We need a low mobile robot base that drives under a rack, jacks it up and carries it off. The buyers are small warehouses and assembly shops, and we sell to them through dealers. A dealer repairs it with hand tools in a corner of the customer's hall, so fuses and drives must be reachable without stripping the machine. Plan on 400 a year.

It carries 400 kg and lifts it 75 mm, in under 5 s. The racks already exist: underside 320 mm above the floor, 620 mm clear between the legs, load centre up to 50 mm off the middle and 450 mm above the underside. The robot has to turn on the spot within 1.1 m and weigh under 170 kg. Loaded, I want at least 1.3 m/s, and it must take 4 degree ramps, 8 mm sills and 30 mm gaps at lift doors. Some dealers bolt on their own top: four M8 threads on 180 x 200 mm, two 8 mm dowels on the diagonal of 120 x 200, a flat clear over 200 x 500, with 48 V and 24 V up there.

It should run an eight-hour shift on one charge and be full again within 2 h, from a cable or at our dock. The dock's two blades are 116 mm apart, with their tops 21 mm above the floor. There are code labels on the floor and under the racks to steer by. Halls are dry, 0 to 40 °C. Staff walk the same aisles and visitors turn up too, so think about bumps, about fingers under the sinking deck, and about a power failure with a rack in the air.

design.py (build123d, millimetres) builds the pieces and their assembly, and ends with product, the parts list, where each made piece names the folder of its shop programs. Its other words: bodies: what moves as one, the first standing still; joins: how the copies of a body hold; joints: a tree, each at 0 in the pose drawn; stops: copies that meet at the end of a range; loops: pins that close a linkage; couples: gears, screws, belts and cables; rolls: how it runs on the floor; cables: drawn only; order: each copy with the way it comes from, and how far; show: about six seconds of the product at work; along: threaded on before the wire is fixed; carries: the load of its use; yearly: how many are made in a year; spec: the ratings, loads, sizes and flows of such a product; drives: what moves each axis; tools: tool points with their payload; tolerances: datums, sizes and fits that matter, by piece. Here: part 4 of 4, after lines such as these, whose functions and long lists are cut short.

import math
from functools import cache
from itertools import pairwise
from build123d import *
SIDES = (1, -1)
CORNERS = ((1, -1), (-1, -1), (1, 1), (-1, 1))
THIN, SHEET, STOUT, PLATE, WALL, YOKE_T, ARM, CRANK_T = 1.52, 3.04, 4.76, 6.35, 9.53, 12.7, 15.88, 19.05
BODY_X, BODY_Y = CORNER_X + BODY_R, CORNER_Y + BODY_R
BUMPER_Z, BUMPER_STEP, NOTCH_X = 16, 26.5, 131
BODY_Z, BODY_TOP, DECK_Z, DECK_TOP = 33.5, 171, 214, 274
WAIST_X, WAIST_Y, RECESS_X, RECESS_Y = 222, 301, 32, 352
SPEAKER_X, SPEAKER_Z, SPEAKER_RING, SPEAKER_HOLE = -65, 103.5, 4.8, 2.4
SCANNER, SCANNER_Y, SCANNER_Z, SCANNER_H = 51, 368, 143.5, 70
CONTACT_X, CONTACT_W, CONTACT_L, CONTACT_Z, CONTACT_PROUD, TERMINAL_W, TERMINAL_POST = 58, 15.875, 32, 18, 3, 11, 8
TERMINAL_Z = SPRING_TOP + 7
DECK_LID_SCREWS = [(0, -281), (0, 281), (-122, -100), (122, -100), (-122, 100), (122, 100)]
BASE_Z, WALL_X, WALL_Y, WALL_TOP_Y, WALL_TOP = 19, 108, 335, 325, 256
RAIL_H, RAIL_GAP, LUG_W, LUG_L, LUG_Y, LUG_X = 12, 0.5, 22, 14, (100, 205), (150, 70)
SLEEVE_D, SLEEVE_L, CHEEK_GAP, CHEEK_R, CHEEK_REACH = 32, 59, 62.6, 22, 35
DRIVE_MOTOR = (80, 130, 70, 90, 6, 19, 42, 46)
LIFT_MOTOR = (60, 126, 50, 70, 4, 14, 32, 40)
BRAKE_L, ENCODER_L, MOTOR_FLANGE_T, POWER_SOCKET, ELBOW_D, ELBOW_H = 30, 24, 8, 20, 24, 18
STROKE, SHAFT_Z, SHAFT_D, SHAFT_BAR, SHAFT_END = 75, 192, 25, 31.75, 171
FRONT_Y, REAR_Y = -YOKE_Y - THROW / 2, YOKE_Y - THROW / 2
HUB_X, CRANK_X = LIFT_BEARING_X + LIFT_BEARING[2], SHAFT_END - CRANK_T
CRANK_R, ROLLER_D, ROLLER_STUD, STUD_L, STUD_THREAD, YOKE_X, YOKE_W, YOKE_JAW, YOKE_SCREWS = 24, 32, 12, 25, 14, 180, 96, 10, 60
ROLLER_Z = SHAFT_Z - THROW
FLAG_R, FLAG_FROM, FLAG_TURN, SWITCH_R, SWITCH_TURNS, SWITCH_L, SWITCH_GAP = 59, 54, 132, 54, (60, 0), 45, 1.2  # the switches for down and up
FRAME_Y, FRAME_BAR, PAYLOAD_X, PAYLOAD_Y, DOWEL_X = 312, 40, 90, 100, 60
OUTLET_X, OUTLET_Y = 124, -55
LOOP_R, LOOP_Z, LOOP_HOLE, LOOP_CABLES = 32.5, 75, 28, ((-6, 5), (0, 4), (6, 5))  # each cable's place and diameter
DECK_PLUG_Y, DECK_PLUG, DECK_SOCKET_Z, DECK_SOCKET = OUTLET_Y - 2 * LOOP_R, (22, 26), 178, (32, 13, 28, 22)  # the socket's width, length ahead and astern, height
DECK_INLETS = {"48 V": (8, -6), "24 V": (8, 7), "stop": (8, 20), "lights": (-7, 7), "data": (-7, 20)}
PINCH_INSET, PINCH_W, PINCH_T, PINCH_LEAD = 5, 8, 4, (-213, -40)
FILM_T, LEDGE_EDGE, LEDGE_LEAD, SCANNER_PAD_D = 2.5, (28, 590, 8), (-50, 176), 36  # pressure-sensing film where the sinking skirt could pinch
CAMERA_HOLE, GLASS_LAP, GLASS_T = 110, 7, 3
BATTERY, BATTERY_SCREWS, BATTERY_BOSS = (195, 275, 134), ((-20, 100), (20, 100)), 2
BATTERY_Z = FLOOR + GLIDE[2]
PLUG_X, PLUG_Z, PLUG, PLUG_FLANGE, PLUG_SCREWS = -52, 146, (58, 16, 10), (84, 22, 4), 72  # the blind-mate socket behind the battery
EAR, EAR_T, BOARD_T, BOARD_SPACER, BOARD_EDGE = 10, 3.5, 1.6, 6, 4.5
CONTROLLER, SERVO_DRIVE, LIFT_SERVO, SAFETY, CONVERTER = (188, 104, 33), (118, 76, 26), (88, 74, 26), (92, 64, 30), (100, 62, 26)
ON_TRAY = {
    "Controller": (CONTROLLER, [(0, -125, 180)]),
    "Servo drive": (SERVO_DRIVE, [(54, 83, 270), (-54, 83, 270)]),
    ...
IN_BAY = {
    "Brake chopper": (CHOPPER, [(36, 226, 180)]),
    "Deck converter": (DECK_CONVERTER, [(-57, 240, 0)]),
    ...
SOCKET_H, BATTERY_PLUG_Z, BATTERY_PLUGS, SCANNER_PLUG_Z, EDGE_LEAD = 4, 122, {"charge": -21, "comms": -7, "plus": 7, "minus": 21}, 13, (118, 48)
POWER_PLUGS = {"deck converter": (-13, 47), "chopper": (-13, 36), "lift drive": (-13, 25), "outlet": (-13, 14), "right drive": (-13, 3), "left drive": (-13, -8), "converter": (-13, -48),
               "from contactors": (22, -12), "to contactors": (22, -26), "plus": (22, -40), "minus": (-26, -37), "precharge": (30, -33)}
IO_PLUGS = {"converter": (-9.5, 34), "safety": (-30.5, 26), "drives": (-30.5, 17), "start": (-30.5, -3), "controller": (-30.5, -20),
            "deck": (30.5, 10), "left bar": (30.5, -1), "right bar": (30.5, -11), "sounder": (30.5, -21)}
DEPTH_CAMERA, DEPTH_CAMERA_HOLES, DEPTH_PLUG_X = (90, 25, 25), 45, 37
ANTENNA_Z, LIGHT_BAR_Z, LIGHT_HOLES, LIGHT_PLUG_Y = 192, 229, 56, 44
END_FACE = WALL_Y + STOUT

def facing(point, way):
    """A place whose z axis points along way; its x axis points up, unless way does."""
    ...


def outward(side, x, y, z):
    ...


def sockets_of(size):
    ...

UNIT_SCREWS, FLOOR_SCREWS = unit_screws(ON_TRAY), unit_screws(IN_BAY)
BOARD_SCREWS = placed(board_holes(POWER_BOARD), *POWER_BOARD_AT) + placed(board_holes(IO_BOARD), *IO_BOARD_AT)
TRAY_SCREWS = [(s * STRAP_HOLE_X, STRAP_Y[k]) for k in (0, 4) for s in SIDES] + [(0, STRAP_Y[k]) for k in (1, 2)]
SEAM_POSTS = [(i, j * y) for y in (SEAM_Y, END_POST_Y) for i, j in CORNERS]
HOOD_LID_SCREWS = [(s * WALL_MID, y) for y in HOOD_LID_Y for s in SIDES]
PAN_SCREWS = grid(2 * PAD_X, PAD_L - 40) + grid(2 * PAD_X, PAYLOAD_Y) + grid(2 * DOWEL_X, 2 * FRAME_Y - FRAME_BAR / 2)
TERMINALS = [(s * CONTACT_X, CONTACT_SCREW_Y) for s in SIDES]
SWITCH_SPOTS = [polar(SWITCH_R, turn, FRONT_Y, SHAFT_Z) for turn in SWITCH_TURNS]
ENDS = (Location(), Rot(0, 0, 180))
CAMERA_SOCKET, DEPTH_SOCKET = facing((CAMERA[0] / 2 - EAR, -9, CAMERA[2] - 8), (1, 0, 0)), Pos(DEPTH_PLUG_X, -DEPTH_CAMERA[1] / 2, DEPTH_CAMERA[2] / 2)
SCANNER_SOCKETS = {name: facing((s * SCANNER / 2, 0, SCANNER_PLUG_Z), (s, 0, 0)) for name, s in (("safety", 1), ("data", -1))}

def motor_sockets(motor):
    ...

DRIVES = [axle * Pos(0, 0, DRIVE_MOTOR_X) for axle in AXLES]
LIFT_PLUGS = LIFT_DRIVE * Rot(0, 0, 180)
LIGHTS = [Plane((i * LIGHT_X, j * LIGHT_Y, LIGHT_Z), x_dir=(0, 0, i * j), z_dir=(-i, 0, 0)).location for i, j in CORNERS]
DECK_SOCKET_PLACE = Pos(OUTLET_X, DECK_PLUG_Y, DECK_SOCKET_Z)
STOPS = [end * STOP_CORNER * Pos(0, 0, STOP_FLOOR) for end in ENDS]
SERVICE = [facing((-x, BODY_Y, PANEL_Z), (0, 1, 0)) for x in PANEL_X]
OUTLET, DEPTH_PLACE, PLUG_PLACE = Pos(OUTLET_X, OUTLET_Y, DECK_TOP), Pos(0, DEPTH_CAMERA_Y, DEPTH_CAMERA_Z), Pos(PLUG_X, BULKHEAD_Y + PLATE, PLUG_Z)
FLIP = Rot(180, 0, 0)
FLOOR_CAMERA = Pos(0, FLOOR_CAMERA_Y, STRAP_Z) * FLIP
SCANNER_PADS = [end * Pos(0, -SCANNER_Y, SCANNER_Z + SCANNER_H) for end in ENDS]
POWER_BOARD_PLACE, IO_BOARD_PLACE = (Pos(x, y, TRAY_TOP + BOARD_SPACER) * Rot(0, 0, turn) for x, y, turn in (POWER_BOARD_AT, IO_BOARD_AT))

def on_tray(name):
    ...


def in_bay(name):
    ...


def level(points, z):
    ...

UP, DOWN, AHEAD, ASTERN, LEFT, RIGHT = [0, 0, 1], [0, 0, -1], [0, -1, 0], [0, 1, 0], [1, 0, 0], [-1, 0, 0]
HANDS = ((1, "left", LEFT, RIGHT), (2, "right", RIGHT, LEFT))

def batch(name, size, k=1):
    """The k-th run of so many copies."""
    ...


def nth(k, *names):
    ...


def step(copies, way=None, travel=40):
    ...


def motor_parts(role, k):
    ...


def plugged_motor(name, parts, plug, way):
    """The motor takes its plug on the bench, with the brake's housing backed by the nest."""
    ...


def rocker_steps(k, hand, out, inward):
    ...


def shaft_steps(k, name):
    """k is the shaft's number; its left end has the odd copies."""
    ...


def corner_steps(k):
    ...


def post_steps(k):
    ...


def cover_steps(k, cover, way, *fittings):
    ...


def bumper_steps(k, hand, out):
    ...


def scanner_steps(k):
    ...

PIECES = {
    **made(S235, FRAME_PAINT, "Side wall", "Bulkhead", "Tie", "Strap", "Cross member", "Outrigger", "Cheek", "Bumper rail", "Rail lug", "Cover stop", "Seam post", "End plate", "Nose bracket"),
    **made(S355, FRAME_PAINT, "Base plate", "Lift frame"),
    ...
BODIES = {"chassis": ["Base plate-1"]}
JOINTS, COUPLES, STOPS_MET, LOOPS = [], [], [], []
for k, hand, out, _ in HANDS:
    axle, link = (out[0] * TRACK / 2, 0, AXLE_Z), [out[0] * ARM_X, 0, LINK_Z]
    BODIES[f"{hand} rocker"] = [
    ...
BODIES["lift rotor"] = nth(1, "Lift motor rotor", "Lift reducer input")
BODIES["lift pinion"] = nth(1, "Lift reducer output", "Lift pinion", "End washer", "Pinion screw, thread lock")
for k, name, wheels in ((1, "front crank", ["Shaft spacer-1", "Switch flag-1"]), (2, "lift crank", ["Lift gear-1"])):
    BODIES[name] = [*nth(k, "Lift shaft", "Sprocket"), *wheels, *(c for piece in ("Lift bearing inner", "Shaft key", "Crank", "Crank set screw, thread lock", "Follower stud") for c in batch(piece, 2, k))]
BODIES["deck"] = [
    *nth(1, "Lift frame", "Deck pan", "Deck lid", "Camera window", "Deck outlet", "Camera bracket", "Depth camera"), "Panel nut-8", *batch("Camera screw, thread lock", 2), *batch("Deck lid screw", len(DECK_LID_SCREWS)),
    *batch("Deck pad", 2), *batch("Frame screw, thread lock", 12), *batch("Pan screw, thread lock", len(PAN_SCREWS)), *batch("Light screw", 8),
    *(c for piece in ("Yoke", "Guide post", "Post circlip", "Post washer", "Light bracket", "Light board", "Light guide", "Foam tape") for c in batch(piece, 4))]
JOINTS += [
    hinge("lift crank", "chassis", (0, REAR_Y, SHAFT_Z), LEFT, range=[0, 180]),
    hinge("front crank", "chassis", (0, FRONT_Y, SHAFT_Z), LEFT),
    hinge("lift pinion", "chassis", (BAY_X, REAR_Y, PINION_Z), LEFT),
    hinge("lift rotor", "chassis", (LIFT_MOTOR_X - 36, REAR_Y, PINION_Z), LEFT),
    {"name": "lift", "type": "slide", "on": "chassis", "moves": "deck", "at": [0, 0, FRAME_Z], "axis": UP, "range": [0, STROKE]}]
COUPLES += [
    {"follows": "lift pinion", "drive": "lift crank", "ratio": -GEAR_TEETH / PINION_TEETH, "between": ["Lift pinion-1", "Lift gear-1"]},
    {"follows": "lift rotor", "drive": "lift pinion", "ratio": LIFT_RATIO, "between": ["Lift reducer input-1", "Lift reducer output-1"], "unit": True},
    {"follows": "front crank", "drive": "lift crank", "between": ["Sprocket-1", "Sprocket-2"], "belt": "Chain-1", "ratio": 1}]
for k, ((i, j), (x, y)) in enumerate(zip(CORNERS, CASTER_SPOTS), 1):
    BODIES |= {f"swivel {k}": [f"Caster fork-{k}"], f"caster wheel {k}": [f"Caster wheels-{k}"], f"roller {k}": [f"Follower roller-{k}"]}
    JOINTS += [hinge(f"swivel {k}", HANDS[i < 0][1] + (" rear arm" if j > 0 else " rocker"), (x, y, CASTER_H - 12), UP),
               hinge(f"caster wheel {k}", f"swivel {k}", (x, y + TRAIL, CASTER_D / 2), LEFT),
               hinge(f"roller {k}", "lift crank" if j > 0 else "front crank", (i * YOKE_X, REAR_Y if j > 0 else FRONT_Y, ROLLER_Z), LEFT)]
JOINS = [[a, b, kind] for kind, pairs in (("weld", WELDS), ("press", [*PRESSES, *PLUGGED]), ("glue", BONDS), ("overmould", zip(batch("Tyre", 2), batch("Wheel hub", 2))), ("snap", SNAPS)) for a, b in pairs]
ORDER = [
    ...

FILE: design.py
    plugged_motor("lift motor", motor_parts("Lift", 1), "Motor plug-3", DOWN), step("@lift motor", RIGHT, 150), step(batch("Lift motor screw, thread lock", 4), RIGHT, 130),
    step("Lift pinion-1", LEFT, 50), step("End washer-1", LEFT, 10), step("Pinion screw, thread lock-1", LEFT, 20),
    *(s for hand in HANDS for s in rocker_steps(*hand)),
    # electrics
    step(["Front tray-1", "Tray-1", "Rear tray-1"], UP, 100), step(batch("Tray screw", len(TRAY_SCREWS)), UP, 15),
    step([c for name, (_, spots) in ON_TRAY.items() for c in batch(name, len(spots))], UP, 90), step(batch("Unit screw", len(UNIT_SCREWS)), UP),
    step(batch("Board spacer", len(BOARD_SCREWS)), UP), step(["Power board-1", "IO board-1"], UP, 80), step(batch("Board screw", len(BOARD_SCREWS)), UP, 15),
    step("Deck socket-1", LEFT), step(batch("Deck socket screw", 2), LEFT, 45),
    # lift mechanism
    *shaft_steps(1, "front shaft"), *shaft_steps(2, "rear shaft"), step(batch("Lift switch", 2), LEFT, 65), step(batch("Switch nut", 2), LEFT, 45),
    step(["Lift gear-1", "Shaft spacer-1"], LEFT, 140), step("Switch flag-1", LEFT, 110), step(batch("Sprocket", 2), RIGHT, 140),
    step(batch("Chain eccentric", 2), RIGHT, 140), step(batch("Eccentric screw, thread lock", 2), RIGHT, 45), {"put": ["Chain-1"], "in_place": "opened"},
    *(s for k in (1, 2, 3, 4) for s in corner_steps(k)),
    # battery, nose and tail
    {"group": "battery", "steps": [step("Battery-1"), step(batch("Glide strip", 2, 2), UP, 10)]}, step("@battery", AHEAD, 360),
    {"group": "nose", "steps": [
        *scanner_steps(1), step("Sounder-1", AHEAD, 70), step(batch("Sounder screw", 2), AHEAD, 70),
        {"group": "charge block", "steps": [step("Charge block-1"), step(batch("Contact spring", 2), DOWN, 15), step(batch("Charge contact", 2), DOWN, 15),
                                            step(batch("Terminal post", 2), UP, 30), step(batch("Cable lug", 2), UP, 20), step(batch("Terminal screw, thread lock", 2), UP, 35)]},
        step("@charge block", AHEAD), step(batch("Block screw, thread lock", 2), AHEAD, 45),
        {"group": "nose bracket", "steps": [step("Nose bracket-1"), step("Cover stop-9", UP, 10), step(batch("Grommet", 2), UP, 10)]},
        step("@nose bracket", AHEAD, 70), step(batch("Nose screw, thread lock", 2), AHEAD, 70)]},
    step("@nose", AHEAD, 80), step(batch("End screw, thread lock", 4) + batch("Battery screw, thread lock", 2), AHEAD, 70),
    {"group": "tail", "steps": scanner_steps(2)}, {"put": ["@tail"], "path": [[0, 30, 0], [0, 0, 15], [0, 50, 0]]}, step(batch("End screw, thread lock", 4, 2), ASTERN, 70),
    # hood and deck: the deck comes down on its posts with its yokes, and then the four rollers are screwed in from the sides
    {"group": "hood", "steps": [step("Waist hood-1"), step(["Hood grommet-1", "Pinch edge-1"], UP, 10), *(step(nth(k, "Antenna", "Light bar", "Ledge edge"), out) for k, _, out, _ in HANDS)]},
    step("@hood", UP, 100), step(batch("Hood screw, thread lock", 8), UP, 12), *(s for k in (1, 2, 3, 4) for s in post_steps(k)),
    {"group": "pan", "steps": [
        step("Deck pan-1"), step([*batch("Light bracket", 4), "Camera bracket-1"], DOWN, 60), step(batch("Light board", 4), DOWN, 40),
        *(step(batch("Light screw", 2, k) + batch("Light screw", 2, k + 2), inward, 15) for k, _, _, inward in HANDS),
        step(batch("Foam tape", 4), DOWN, 15), step(batch("Light guide", 4), DOWN, 65), step("Deck outlet-1", UP), step("Panel nut-8", DOWN, 65),
        step("Depth camera-1", DOWN, 45), step(batch("Camera screw, thread lock", 2), ASTERN, 10)]},
    {"group": "deck", "steps": [
        step("Lift frame-1"), step(batch("Yoke", 4), DOWN), step(batch("Frame screw, thread lock", 8), UP, 25),
        step("@pan", UP, 70), step(batch("Pan screw, thread lock", len(PAN_SCREWS)), UP, 15), step(batch("Deck pad", 2), UP, 20)]},
    step("@deck", UP, 150), *(step(nth(k, "Follower stud", "Follower roller"), [i, 0, 0], 110) for k, (i, _) in enumerate(CORNERS, 1)),
    step(batch("Post washer", 4), UP, 15), step(batch("Frame screw, thread lock", 4, 3), UP, 25), {"put": ["Deck plug-1"], "path": [[0, 0, -15], [0, 15, 0], [160, 0, 0]]},
    # the lids go in last, the hood's through the deck, as they come out for a fuse or a drive
    {"group": "camera lid", "steps": [step("Camera lid-1"), step("Camera window-2", DOWN, 10)]}, step("@camera lid", UP), step(batch("Hood lid", 2), UP), step(batch("Hood lid screw", len(HOOD_LID_SCREWS)), UP),
    {"group": "deck lid", "steps": [step("Deck lid-1"), step("Camera window-1", DOWN, 10)]}, step("@deck lid", UP, 20), step(batch("Deck lid screw", len(DECK_LID_SCREWS)), UP, 15),
    # posts, bumpers and covers
    *(s for k, (i, _) in enumerate(SEAM_POSTS, 1) for s in (step(f"Seam post-{k}", [i, 0, 0]), {"put": batch("Post screw, thread lock", 2, k), "path": [[0, 0, 135], [60 * i, 0, 0]]})),
    *(s for k, hand, out, _ in HANDS for s in bumper_steps(k, hand, out)),
    *cover_steps(1, "Front cover", AHEAD),
    *cover_steps(2, "Rear cover", ASTERN, step([*batch("Push button", 2), "Charge socket-1", "Brake switch-1", "Service socket-1"], ASTERN), step(batch("Panel nut", 7)[2:], AHEAD), step("Main breaker-1", AHEAD), step("Panel nut-9", ASTERN, 20)),
    *(s for k, _, out, _ in HANDS for s in (step(f"Side cover-{k}", out, 50), step(batch("Side cover screw, thread lock", 4, k), out, 10))),
    step("Raised bumper-1", AHEAD),
]


def terminal(place, out=0, body="chassis"):
    """Where a cable ends, and the way it leaves."""
    plane = Plane(place)
    return body, plane.origin + plane.z_dir * out, plane.z_dir


def unit_ends(size, place):
    return {name: terminal(place * Pos(x, y, size[2]), SOCKET_H) for name, (x, y) in sockets_of(size).items()}


def motor_ends(place, motor, body):
    return {name: terminal(place * socket, SOCKET_H, body) for name, socket in motor_sockets(motor).items()}


def elbow_end(socket, way):
    body, spot, out = socket
    heading = Vector(way).normalized()
    return body, spot + out * (ELBOW_H / 2 - 1) + heading * ELBOW_D / 2, heading


def board_ends(plugs, place):
    return {name: terminal(place * Pos(x, y, BOARD_T)) for name, (x, y) in plugs.items()}


def cable(d, finish, first, last, *way):
    """way: the straight length out of the first end, the corners, and the straight length into the last end."""
    (body, a, out), (far_body, b, far_out) = first, last
    corners = [a, a + out * way[0], *map(Vector, way[1:-1]), b + far_out * way[-1], b]
    through = [(body, a, out)]
    for p, q, r in zip(corners, corners[1:], corners[2:]):
        u, v = (q - p).normalized(), (r - q).normalized()
        tangent = CABLE_BEND * d * math.tan(math.radians(u.get_angle(v)) / 2)
        through += [(body, q - u * tangent, u), (body, q + v * tangent, v)] if tangent > 0.3 else []
    # the last bend before a moving end hangs free
    through = [*through[:len(through) - (body != far_body)], (far_body, b, -far_out)]
    return {"d": d, "finish": finish, "through": [[on, [round(c, 2) for c in spot], [round(c, 4) for c in heading]] for on, spot, heading in through]}


def hanging(d, finish, x):
    """A free loop from the deck's plug; its far leg rises with the deck through the hood's hole."""
    x += OUTLET_X
    return {"d": d, "finish": finish, "through": [
        ["chassis", [x, DECK_PLUG_Y, DECK_SOCKET_Z - DECK_PLUG[1]], DOWN], ["deck", [x, OUTLET_Y - LOOP_R, LOOP_Z], ASTERN], ["deck", [x, OUTLET_Y, LOOP_Z + LOOP_R], UP], ["deck", [x, OUTLET_Y, DECK_TOP - 24], UP]]}


def splice(i, j, aside):
    """Where a lead for the deck's own lights or camera leaves the outlet's backshell."""
    return terminal(Pos(OUTLET_X, OUTLET_Y, UNDER_FRAME) * facing((9 * i + aside * j, 9 * j + aside * i, 0), (i, j, 0)), 0, "deck")


def to_end(i, j, lane, x):
    """Along the lift frame's side bar, clear of lids and camera, then inward under its end bar and over the pinch edge."""
    return [(i * lane, j * (lane + 90), UNDER_FRAME), (i * (lane - 44), j * (lane + 140), UNDER_FRAME), (i * x, j * (lane + 140), UNDER_FRAME),
            (i * x, j * (FRAME_Y + 5), UNDER_FRAME), (i * x, j * (FRAME_Y + 22), UNDER_PAN)]


CABLE_BEND, UNDER_FRAME, UNDER_PAN, INNER_LANE, OUTER_LANE, CROSSING_Y = 3.5, 260.6, 268, 144, 149, -88
ORANGE, BLACK, GREY, YELLOW = "#d9651a rubber", "black rubber", "#77787c rubber", "#d8b21c rubber"
CPU, SAFE, DCDC, WIFI, GYRO = (unit_ends(ON_TRAY[name][0], on_tray(name)[0]) for name in ("Controller", "Safety controller", "Converter", "Radio", "Inertial sensor"))
LEFT_DRIVE, RIGHT_DRIVE = (unit_ends(SERVO_DRIVE, place) for place in on_tray("Servo drive"))
JACK_DRIVE = unit_ends(LIFT_SERVO, on_tray("Lift servo drive")[0])
LEFT_MOTOR, RIGHT_MOTOR, JACK_MOTOR = motor_ends(DRIVES[0], DRIVE_MOTOR, "left rocker"), motor_ends(DRIVES[1], DRIVE_MOTOR, "right rocker"), motor_ends(LIFT_PLUGS, LIFT_MOTOR, "chassis")
LEFT_MOTOR["motor"], RIGHT_MOTOR["motor"], JACK_MOTOR["motor"] = (elbow_end(motor["motor"], way) for motor, way in ((LEFT_MOTOR, (-4, 5)), (RIGHT_MOTOR, (4, 5)), (JACK_MOTOR, (1, 4))))
SHUNT, DECK_DCDC, K1, K2, K4, K3, RESISTOR = (unit_ends(size, place) for name, (size, _) in IN_BAY.items() for place in in_bay(name))
FUSED, IO = board_ends(POWER_PLUGS, POWER_BOARD_PLACE), board_ends(IO_PLUGS, IO_BOARD_PLACE)
K2_LUG = terminal(Pos(K2["in"][1]) * facing((5, 0, -1.5), (1, 0, 0)))
TO_DECK = {name: terminal(DECK_SOCKET_PLACE * Pos(x, y, DECK_SOCKET[3]), SOCKET_H) for name, (x, y) in DECK_INLETS.items()}
PACK = {name: terminal(PLUG_PLACE * facing((x, PLUG_FLANGE[2], 0), ASTERN), SOCKET_H) for name, x in BATTERY_PLUGS.items()}
PACK_DOCK = [terminal(facing((s * CONTACT_X, BATTERY_BOSS - WALL_Y, BATTERY_Z + BATTERY_PLUG_Z), AHEAD), SOCKET_H) for s in SIDES]
DOCK = [terminal(place, 6) for place in level(TERMINALS, TERMINAL_Z)]
BREAKER = [terminal(SERVICE[2] * facing((20, s * 10, -THIN - 10), LEFT)) for s in SIDES]
START, RESET, INLET, RELEASE, LAPTOP = (terminal(SERVICE[k] * FLIP, 30) for k in (0, 1, 3, 4, 5))
STOP_ENDS = [terminal(place * FLIP, 38) for place in STOPS]
FRONT_SCANNER, REAR_SCANNER = ({name: terminal(end * Pos(0, -SCANNER_Y, SCANNER_Z) * socket, SOCKET_H) for name, socket in SCANNER_SOCKETS.items()} for end in ENDS)
LOW_EDGES = [terminal(outward(-s, -BODY_X, 117, (BUMPER_Z + RAIL_H + BODY_Z) / 2)) for s in SIDES]
RAISED_EDGE = terminal(facing((EDGE_LEAD[0], -BODY_Y, EDGE_LEAD[1]), ASTERN))
UP_CAMERA, DOWN_CAMERA = (terminal(place * CAMERA_SOCKET, SOCKET_H) for place in (on_tray("Top camera")[0], FLOOR_CAMERA))
DEPTH, PINCH = terminal(DEPTH_PLACE * DEPTH_SOCKET, SOCKET_H, "deck"), terminal(Pos(*PINCH_LEAD, WALL_TOP + THIN) * FLIP)
LEDGES = [terminal(outward(-s, -WAIST_X, *LEDGE_LEAD)) for s in SIDES]
FRONT_PAD, REAR_PAD = (terminal(place * facing((0, SCANNER_PAD_D / 2, FILM_T / 2), ASTERN)) for place in SCANNER_PADS)
VOICE = terminal(Pos(SPEAKER_X, -END_FACE - 45, SPEAKER_Z), 21)
ANTENNAS, BARS = ([terminal(outward(-s, -WAIST_X, 0, z)) for s in SIDES] for z in (ANTENNA_Z, LIGHT_BAR_Z))
LIFT_ENDS = [terminal(outward(1, CRANK_X - STOUT - SWITCH_GAP, y, z) * FLIP, SWITCH_L) for y, z in SWITCH_SPOTS]

CABLES = [
    # 48 V
    cable(6, ORANGE, PACK["plus"], BREAKER[0], 3, (-46, 32, 158), (-50, 367, 148), 10),
    cable(6, ORANGE, BREAKER[1], FUSED["plus"], 18, (-53, 366, 139), (-4, 291, 160), (58, 240, 222), 17),
    cable(6, BLACK, PACK["minus"], FUSED["minus"], 87, (2, 77, 182), (23, 128, 223), 29),
    cable(6, ORANGE, FUSED["to contactors"], K1["in"], 31, (53, 281, 211), 3),
    cable(6, ORANGE, K1["out"], K2["in"], 24, 20),
    cable(6, ORANGE, K2["out"], FUSED["from contactors"], 6, (31, 282, 177), (13, 261, 216), 27),
    cable(7, ORANGE, FUSED["left drive"], LEFT_DRIVE["supply"], 32, (41, 114, 236), 8),
    cable(7, ORANGE, FUSED["right drive"], RIGHT_DRIVE["supply"], 35, (-52, 117, 231), 22),
    cable(6, ORANGE, FUSED["lift drive"], JACK_DRIVE["supply"], 23, (-19, 205, 232), 15),
    cable(5, ORANGE, FUSED["chopper"], SHUNT["bus"], 23, (-29, 210, 224), (0, 267, 224), 29),
    cable(5, ORANGE, FUSED["converter"], DCDC["in"], 34, 19),
    # precharge, across K1
    cable(2, ORANGE, FUSED["precharge"], K3["in"], 14, (76, 280, 176), 30),
    cable(2, ORANGE, K3["out"], RESISTOR["in"], 9, 15),
    cable(2, ORANGE, RESISTOR["out"], K2_LUG, 38, 4),
    # outlet and deck converter, through their relay
    cable(5, ORANGE, FUSED["outlet"], K4["outlet in"], 37, (62, 211, 227), (51, 259, 184), 8),
    cable(3, ORANGE, FUSED["deck converter"], K4["converter in"], 18, (-23, 215, 215), (-5, 271, 175), 4),
    cable(3, ORANGE, K4["converter out"], DECK_DCDC["in"], 13, 27),
    # charging
    cable(5, ORANGE, DOCK[0], PACK_DOCK[0], 35, 16),
    cable(5, BLACK, DOCK[1], PACK_DOCK[1], 6.5, (-38, -362, 104), 15),
    cable(7, ORANGE, INLET, PACK["charge"], 21, (-89, 343, 144), 207),
    # motors with their brakes, and encoders
    cable(9, ORANGE, LEFT_DRIVE["motor"], LEFT_MOTOR["motor"], 38, (6, 56, 243), 60),
    cable(9, ORANGE, RIGHT_DRIVE["motor"], RIGHT_MOTOR["motor"], 38, (-6, 56, 243), 60),
    cable(7, ORANGE, JACK_DRIVE["motor"], JACK_MOTOR["motor"], 30, (11, 283, 225), (-1, 267, 172), 12),
    cable(4, GREY, LEFT_DRIVE["encoder"], LEFT_MOTOR["encoder"], 14, (16, 52, 222), (-1, 46, 171), 8),
    cable(4, GREY, RIGHT_DRIVE["encoder"], RIGHT_MOTOR["encoder"], 18, (-13, 54, 209), (-10, 43, 168), 8),
    cable(4, GREY, JACK_DRIVE["encoder"], JACK_MOTOR["encoder"], 18, (-107, 222, 211), (-136, 179, 64), 17),
    # 24 V
    cable(5, BLACK, DCDC["out"], IO["converter"], 19, 38),
    cable(4, BLACK, IO["controller"], CPU["io"], 47, 14),
    cable(3, BLACK, IO["safety"], SAFE["supply"], 15, (7, -13, 215), 13),
    cable(3, BLACK, IO["drives"], LEFT_DRIVE["logic in"], 18, 17),
    cable(3, BLACK, LEFT_DRIVE["logic out"], RIGHT_DRIVE["logic in"], 8, (35, 98, 219), 11),
    cable(3, BLACK, RIGHT_DRIVE["logic out"], JACK_DRIVE["logic"], 11, (-53, 144, 218), 11),
    # stop circuit
    cable(3, YELLOW, SAFE["front stop"], STOP_ENDS[0], 12, (-197, -127, 210), 6),
    cable(3, YELLOW, SAFE["rear stop"], STOP_ENDS[1], 10, (-33, 16, 234), (-15, 43, 220), (-5, 131, 167), (7, 151, 164), (47, 195, 155), 124),
    cable(3, YELLOW, SAFE["reset"], RESET, 27, (-13, 143, 236), (-18, 231, 238), (33, 303, 200), 7),
    cable(3, YELLOW, SAFE["brake key"], RELEASE, 18, (-21, 227, 214), (8, 266, 175), (35, 339, 138), 7),
    cable(2.5, BLACK, SAFE["left edge"], LOW_EDGES[0], 10, (37, 36, 213), (156, 60, 204), 15),
    cable(2.5, BLACK, SAFE["right edge"], LOW_EDGES[1], 12, (-169, 46, 197), 15),
    cable(2.5, BLACK, SAFE["front edge"], RAISED_EDGE, 17, (39, -242, 230), (81, -335, 165), 35),
    cable(2.5, BLACK, SAFE["pinch edge"], PINCH, 9, 24),
    cable(2, BLACK, SAFE["left ledge"], LEDGES[0], 14, (59, -35, 228), 35),
    cable(2, BLACK, SAFE["right ledge"], LEDGES[1], 7, (-95, -54, 217), 6),
    cable(2, BLACK, SAFE["front pad"], FRONT_PAD, 8, (-39, -327, 215), 11),
    cable(2, BLACK, SAFE["rear pad"], REAR_PAD, 18, (-66, 112, 246), (-38, 328, 222), 11),
    cable(4, BLACK, SAFE["front scanner"], FRONT_SCANNER["safety"], 14, (-19, -166, 229), (39, -317, 175), 17),
    cable(4, BLACK, SAFE["rear scanner"], REAR_SCANNER["safety"], 14, (-84, 185, 237), (-49, 336, 169), 12),
    cable(3, YELLOW, SAFE["K1"], K1["control"], 13, (-9, 71, 213), (12, 129, 168), (26, 177, 154), 12),
    cable(3, YELLOW, SAFE["K2"], K2["control"], 12, (-20, 67, 216), (6, 145, 157), 33),
    cable(3, YELLOW, SAFE["K3"], K3["control"], 12, (-17, 64, 223), (3, 124, 167), (2, 136, 158), (-37, 235, 138), (-22, 280, 104), 6),
    cable(3, YELLOW, SAFE["K4"], K4["control"], 12, (-15, 84, 216), (-10, 129, 164), (-32, 254, 116), 4),
    # wheel speeds with the brakes' release, and the lift's end switches
    cable(3, YELLOW, SAFE["left drive"], LEFT_DRIVE["safety"], 12, (51, 49, 213), 13),
    cable(3, YELLOW, SAFE["right drive"], RIGHT_DRIVE["safety"], 11, 20),
    cable(2.5, BLACK, SAFE["lift down"], LIFT_ENDS[0], 18, 8),
    cable(2.5, BLACK, SAFE["lift up"], LIFT_ENDS[1], 17, (80, -124, 233), 12),
    # CAN and safe torque off
    cable(4, GREY, CPU["safety"], SAFE["controller"], 17, 13),
    cable(4, GREY, SAFE["drives"], LEFT_DRIVE["bus in"], 14, 31),
    cable(4, GREY, LEFT_DRIVE["bus out"], RIGHT_DRIVE["bus in"], 22, 30),
    cable(4, GREY, RIGHT_DRIVE["bus out"], JACK_DRIVE["bus"], 12, (-66, 81, 225), 14),
    # sensors, radio and service socket
    cable(4, GREY, CPU["front scanner"], FRONT_SCANNER["data"], 17, (-19, -272, 208), (-44, -329, 173), 15),
    cable(4, GREY, CPU["rear scanner"], REAR_SCANNER["data"], 10, (39, -19, 250), (80, 239, 208), 12),
    cable(3, GREY, CPU["battery"], PACK["comms"], 8, (-80, -85, 230), (-129, -43, 187), 13),
    cable(3, GREY, CPU["inertial"], GYRO["data"], 14, 23),
    cable(3, GREY, CPU["top camera"], UP_CAMERA, 13, (-7, 45, 206), 8),
    cable(3, GREY, CPU["floor camera"], DOWN_CAMERA, 13, (26, -6, 211), (17, 27, 191), (8, 47, 172), (43, 87, 147), 8),
    cable(4, GREY, CPU["radio"], WIFI["data"], 16, 14),
    cable(4, GREY, CPU["service"], LAPTOP, 13, (35, 20, 244), (16, 106, 233), (-12, 131, 166), (-38, 338, 139), 9),
    cable(2, BLACK, WIFI["left antenna"], ANTENNAS[0], 7, (97, -118, 227), (166, -55, 217), 8),
    cable(2, BLACK, WIFI["right antenna"], ANTENNAS[1], 27, (-147, -61, 222), 8),

    # start button, lights and sounder
    cable(3, BLACK, IO["start"], START, 43, (72, 294, 224), 7),
    cable(2.5, BLACK, IO["left bar"], BARS[0], 20, 6),
    cable(2.5, BLACK, IO["right bar"], BARS[1], 44, (-72, -26, 225), 6),
    cable(3, BLACK, IO["sounder"], VOICE, 20, (-20, -215, 245), 9),
    # to the deck's socket, and the loop from its plug
    cable(5, ORANGE, K4["outlet out"], TO_DECK["48 V"], 10, (2, 174, 155), (94, 50, 160), (143, -37, 208), 22),
    cable(3, BLACK, DECK_DCDC["out"], TO_DECK["24 V"], 13, (36, 124, 73), (140, -49, 205), 14),
    cable(3, YELLOW, SAFE["deck"], TO_DECK["stop"], 10, (39, -43, 230), 10),
    cable(3, BLACK, IO["deck"], TO_DECK["lights"], 22, (112, -103, 216), 8),
    cable(5, GREY, CPU["deck"], TO_DECK["data"], 22, 21),
    *(hanging(d, finish, x) for (x, d), finish in zip(LOOP_CABLES, (ORANGE, BLACK, GREY))),
]
# On the deck: the leads to the right side cross under a bar of the lift frame, and all go on under the pan.
ON_DECK = (((1, 0, 0), OUTER_LANE), ((0, -1, -2.5), INNER_LANE), ((1, 0, 4.5), INNER_LANE), ((0, -1, 2.5), INNER_LANE))
for (i, j), board, (first, lane) in zip(CORNERS, LIGHTS, ON_DECK):
    start, crossing = splice(*first), CROSSING_Y + first[2]
    across = [lane - start[1].X] if i > 0 else [start[1].Y - crossing, (-lane, crossing, UNDER_FRAME)]
    lamp = terminal(board * facing((0, LIGHT_PLUG_Y, BOARD_T + 2.5), ASTERN), 0, "deck")
    corners = [(i * 52, j * (RECESS_Y + 20), UNDER_PAN), (i * (WAIST_X - 6), j * (RECESS_Y + 20), UNDER_PAN)]
    CABLES.append(cable(2.5, BLACK, start, lamp, *across, *to_end(i, j, lane, 52), *corners, 18))
CABLES.append(cable(3, GREY, splice(1, 0, -4.5), DEPTH, INNER_LANE - OUTLET_X - 9, *to_end(1, -1, INNER_LANE, DEPTH_PLUG_X), UNDER_PAN - DEPTH[1].Z))


product = {
    "name": "Jacking mobile robot base, 400 kg",
    "yearly": 400,
    "pieces": PIECES,
    "bodies": BODIES,
    "joins": JOINS,
    "joints": JOINTS,
    "stops": STOPS_MET,
    "loops": [{"between": ["deck", "roller 3"], "type": "slot", "at": [YOKE_X, REAR_Y, ROLLER_Z], "axis": LEFT, "along": ASTERN}, *LOOPS],
    "couples": COUPLES,
    "rolls": {"along": AHEAD, "wheels": [[f"{hand} wheel", f"Tyre-{k}"] for k, hand, *_ in HANDS] + [[f"caster wheel {k}", f"Caster wheels-{k}"] for k in (1, 2, 3, 4)]},
    # wheels: 2.4 N m x 16 x 0.9, 1.5 m/s on a 158 wheel; lift: 1.27 N m x 200 x 0.85, half a turn in 4 s
    "drives": [{"joint": f"{hand} wheel", "by": nth(k, "Drive motor stator", "Drive motor rotor"), "rated": 34, "peak": 80, "speed": 1090, "brake": True} for k, hand, *_ in HANDS]
    + [{"joint": "lift crank", "by": ["Lift motor stator-1", "Lift motor rotor-1"], "rated": 216, "peak": 400, "speed": 45, "brake": True}],
    "tolerances": {"Pivot sleeve": {"features": [{"at": [SLEEVE_D / 2 + 0.03, 0, 0], "size": "js6"}]}},
    "tools": [{"on": "Deck lid-1", "at": [0, -CAMERA_HOLE / 2, DECK_TOP], "payload_kg": 400}],
    # The load's centre lies within 60 of the deck's middle and at most 500 above the pads. It then takes 2.4 m/s2 to tip the robot ahead, 2.3 astern and 2.0 sideways;
    # it stops at 1.5, keeps to 1 in bends, and the two spring brakes give 1.8 when the power fails. The drive wheels carry 35 % of the weight, and a stop asks a grip of 0.52 at most.
    # On a 5 degree ramp the centre lies within 30 and at most 300 above the pads, and the robot drives at 0.19 m/s at most and brakes at 0.6 m/s2; the brakes hold it twice over, and the bumper clears the foot by 5.6.
    "carries": [{"on": batch("Deck pad", 2), "newtons": 3924}],
    # 48 V: battery, 32 Ah, 90 A peak, 60 A fuse; plus through the 50 A main breaker and minus straight to the power board's M5 terminals, 10 mm2 each. A 10 A fuse there feeds the converter, 2 x 1 mm2.
    # 48 V switched: from the power board through contactors K1 and K2 and back, 10 mm2. Either one alone isolates the bus: the precharge branch across K1 (slow 0.8 A fuse on the power board, relay K3, 22 ohm) is open except at a reset.
    #   There K2 and K3 close and charge the bus, 3 mF, with 2.5 A at most, in 0.2 s. K1 closes only when all three drives read the bus within 3 V of the battery; if they don't within 1 s, K2 and K3 open again.
    #   Then K3 opens, and only then does relay K4 connect the outlet and the deck converter, so that no top module loads the precharge.
    #   25 A fuses and 2 x 2.5 mm2 for the wheel drives (17 A rated, 30 A peak), 15 A and 2 x 1.5 mm2 for the lift drive (4 A, 10 A peak; the lift runs only at a standstill), 10 A and 2 x 1 mm2 for the deck outlet,
    #   5 A for the deck converter, 25 A and 2 x 1.5 mm2 for the brake chopper, which takes a stop's 620 J at 1.2 kW when the battery is full.
    # 24 V: converter, 10 A, fused at 7 A on the IO board, where every plug has a fuse in a holder: controller with code cameras, inertial sensor and radio 1.7 A on 3; safety controller with scanners, switches and coils 0.9 A on 2;
    #   the drives' logic and brakes 1.7 A on 3, so that encoders count on through a trip; deck lights and depth camera 0.3 A on 0.75; each light bar and the sounder 0.13 A on 0.5; the start button on 0.25.
    # 24 V switched: deck converter, limited at 3 A, for the outlet alone. 5 V: regulator on the IO board, 40 mA.
    # The power board's fuses lie under the hood's rear lid and the IO board's under its middle one: eight screws reach either, with the deck down and no power.
    # Charging, 54.8 V and 20 A: the two contacts and the rear socket each have leads to the battery, whose BMS connects them only to a charger.
    # Each motor and its 24 V brake: "motor" socket of its servo drive; 4 x 2 + 2 x 0.34 mm2 to the wheels, 4 x 1 + 2 x 0.34 to the lift. Each encoder: "encoder" socket of that drive.
    # Both stop buttons, three bumper edges, the hood's pinch edge, two ledge edges, two scanner pads, two scanners, two lift switches, reset button and brake key: each on its own input of the safety controller.
    # On a trip the lift stops at once and the wheels at 1.5 m/s2; then it cuts safe torque off along the drives' bus, the brakes close, the outlet's two stop contacts open, and K1, K2 and K4 drop, each by its own output.
    # It resets only while the mirror contacts of K1 to K4 are all closed. A pinch edge, ledge edge or scanner pad first sends the deck back up, and a scanner's field stops the drives but leaves the contactors in.
    # Each wheel drive repeats its encoder to the safety controller, which picks the scanners' fields by speed, direction and lift switches, and trips if the robot is too fast for the field that is set:
    #   1.2 m up to 1.5 m/s, 0.5 m up to 0.8 m/s, and under a rack, at the dock or while the deck sinks, no more than the outline, up to 0.3 m/s.
    #   Scanners of this size are not safety-rated. The rated stops are buttons, edges and that speed watch; wherever anyone walks the watch is set to 0.3 m/s.
    # The brake key works only through the safety controller, which bars the contactors and feeds the wheel drives' release inputs while the key is held against its spring, so that the robot can be pushed.
    #   A stop button, an edge or more than 0.3 m/s closes the brakes again. It parks with 5 % of charge left for this.
    # Start button: input of the IO board. Light boards, light bars and sounder: its three outputs.
    # The scanners' Ethernet, code cameras, inertial sensor, radio, BMS and the rear service socket: the controller's sockets of those names. Its "deck" socket has two links, for the outlet and the depth camera. There is no fan.
    # All that reaches the deck passes one plug behind the left side cover.
    # The harness is tied to adhesive mounts every 120 mm, and the leads to hood, covers and bumpers have a spare loop and a plug; none of these is drawn
    "cables": CABLES,
    "order": ORDER,
    "show": [{"move": {"roll": 500}, "seconds": 1.5}, {"move": {"lift crank": 180}, "seconds": 2}, {"move": {"roll": 0}, "seconds": 1.5}, {"move": {"lift crank": 0}, "seconds": 2}],
    "spec": {"size": [540, 841, 286], "grams": 150000, "volts": 48, "watts": 180, "run_hours": 8, "celsius": [0, 40],
             "work": [{"drive": "lift crank", "by": "motor", "out": "lift", "travel": STROKE, "newtons": 3924, "rated": 216000}]},
}
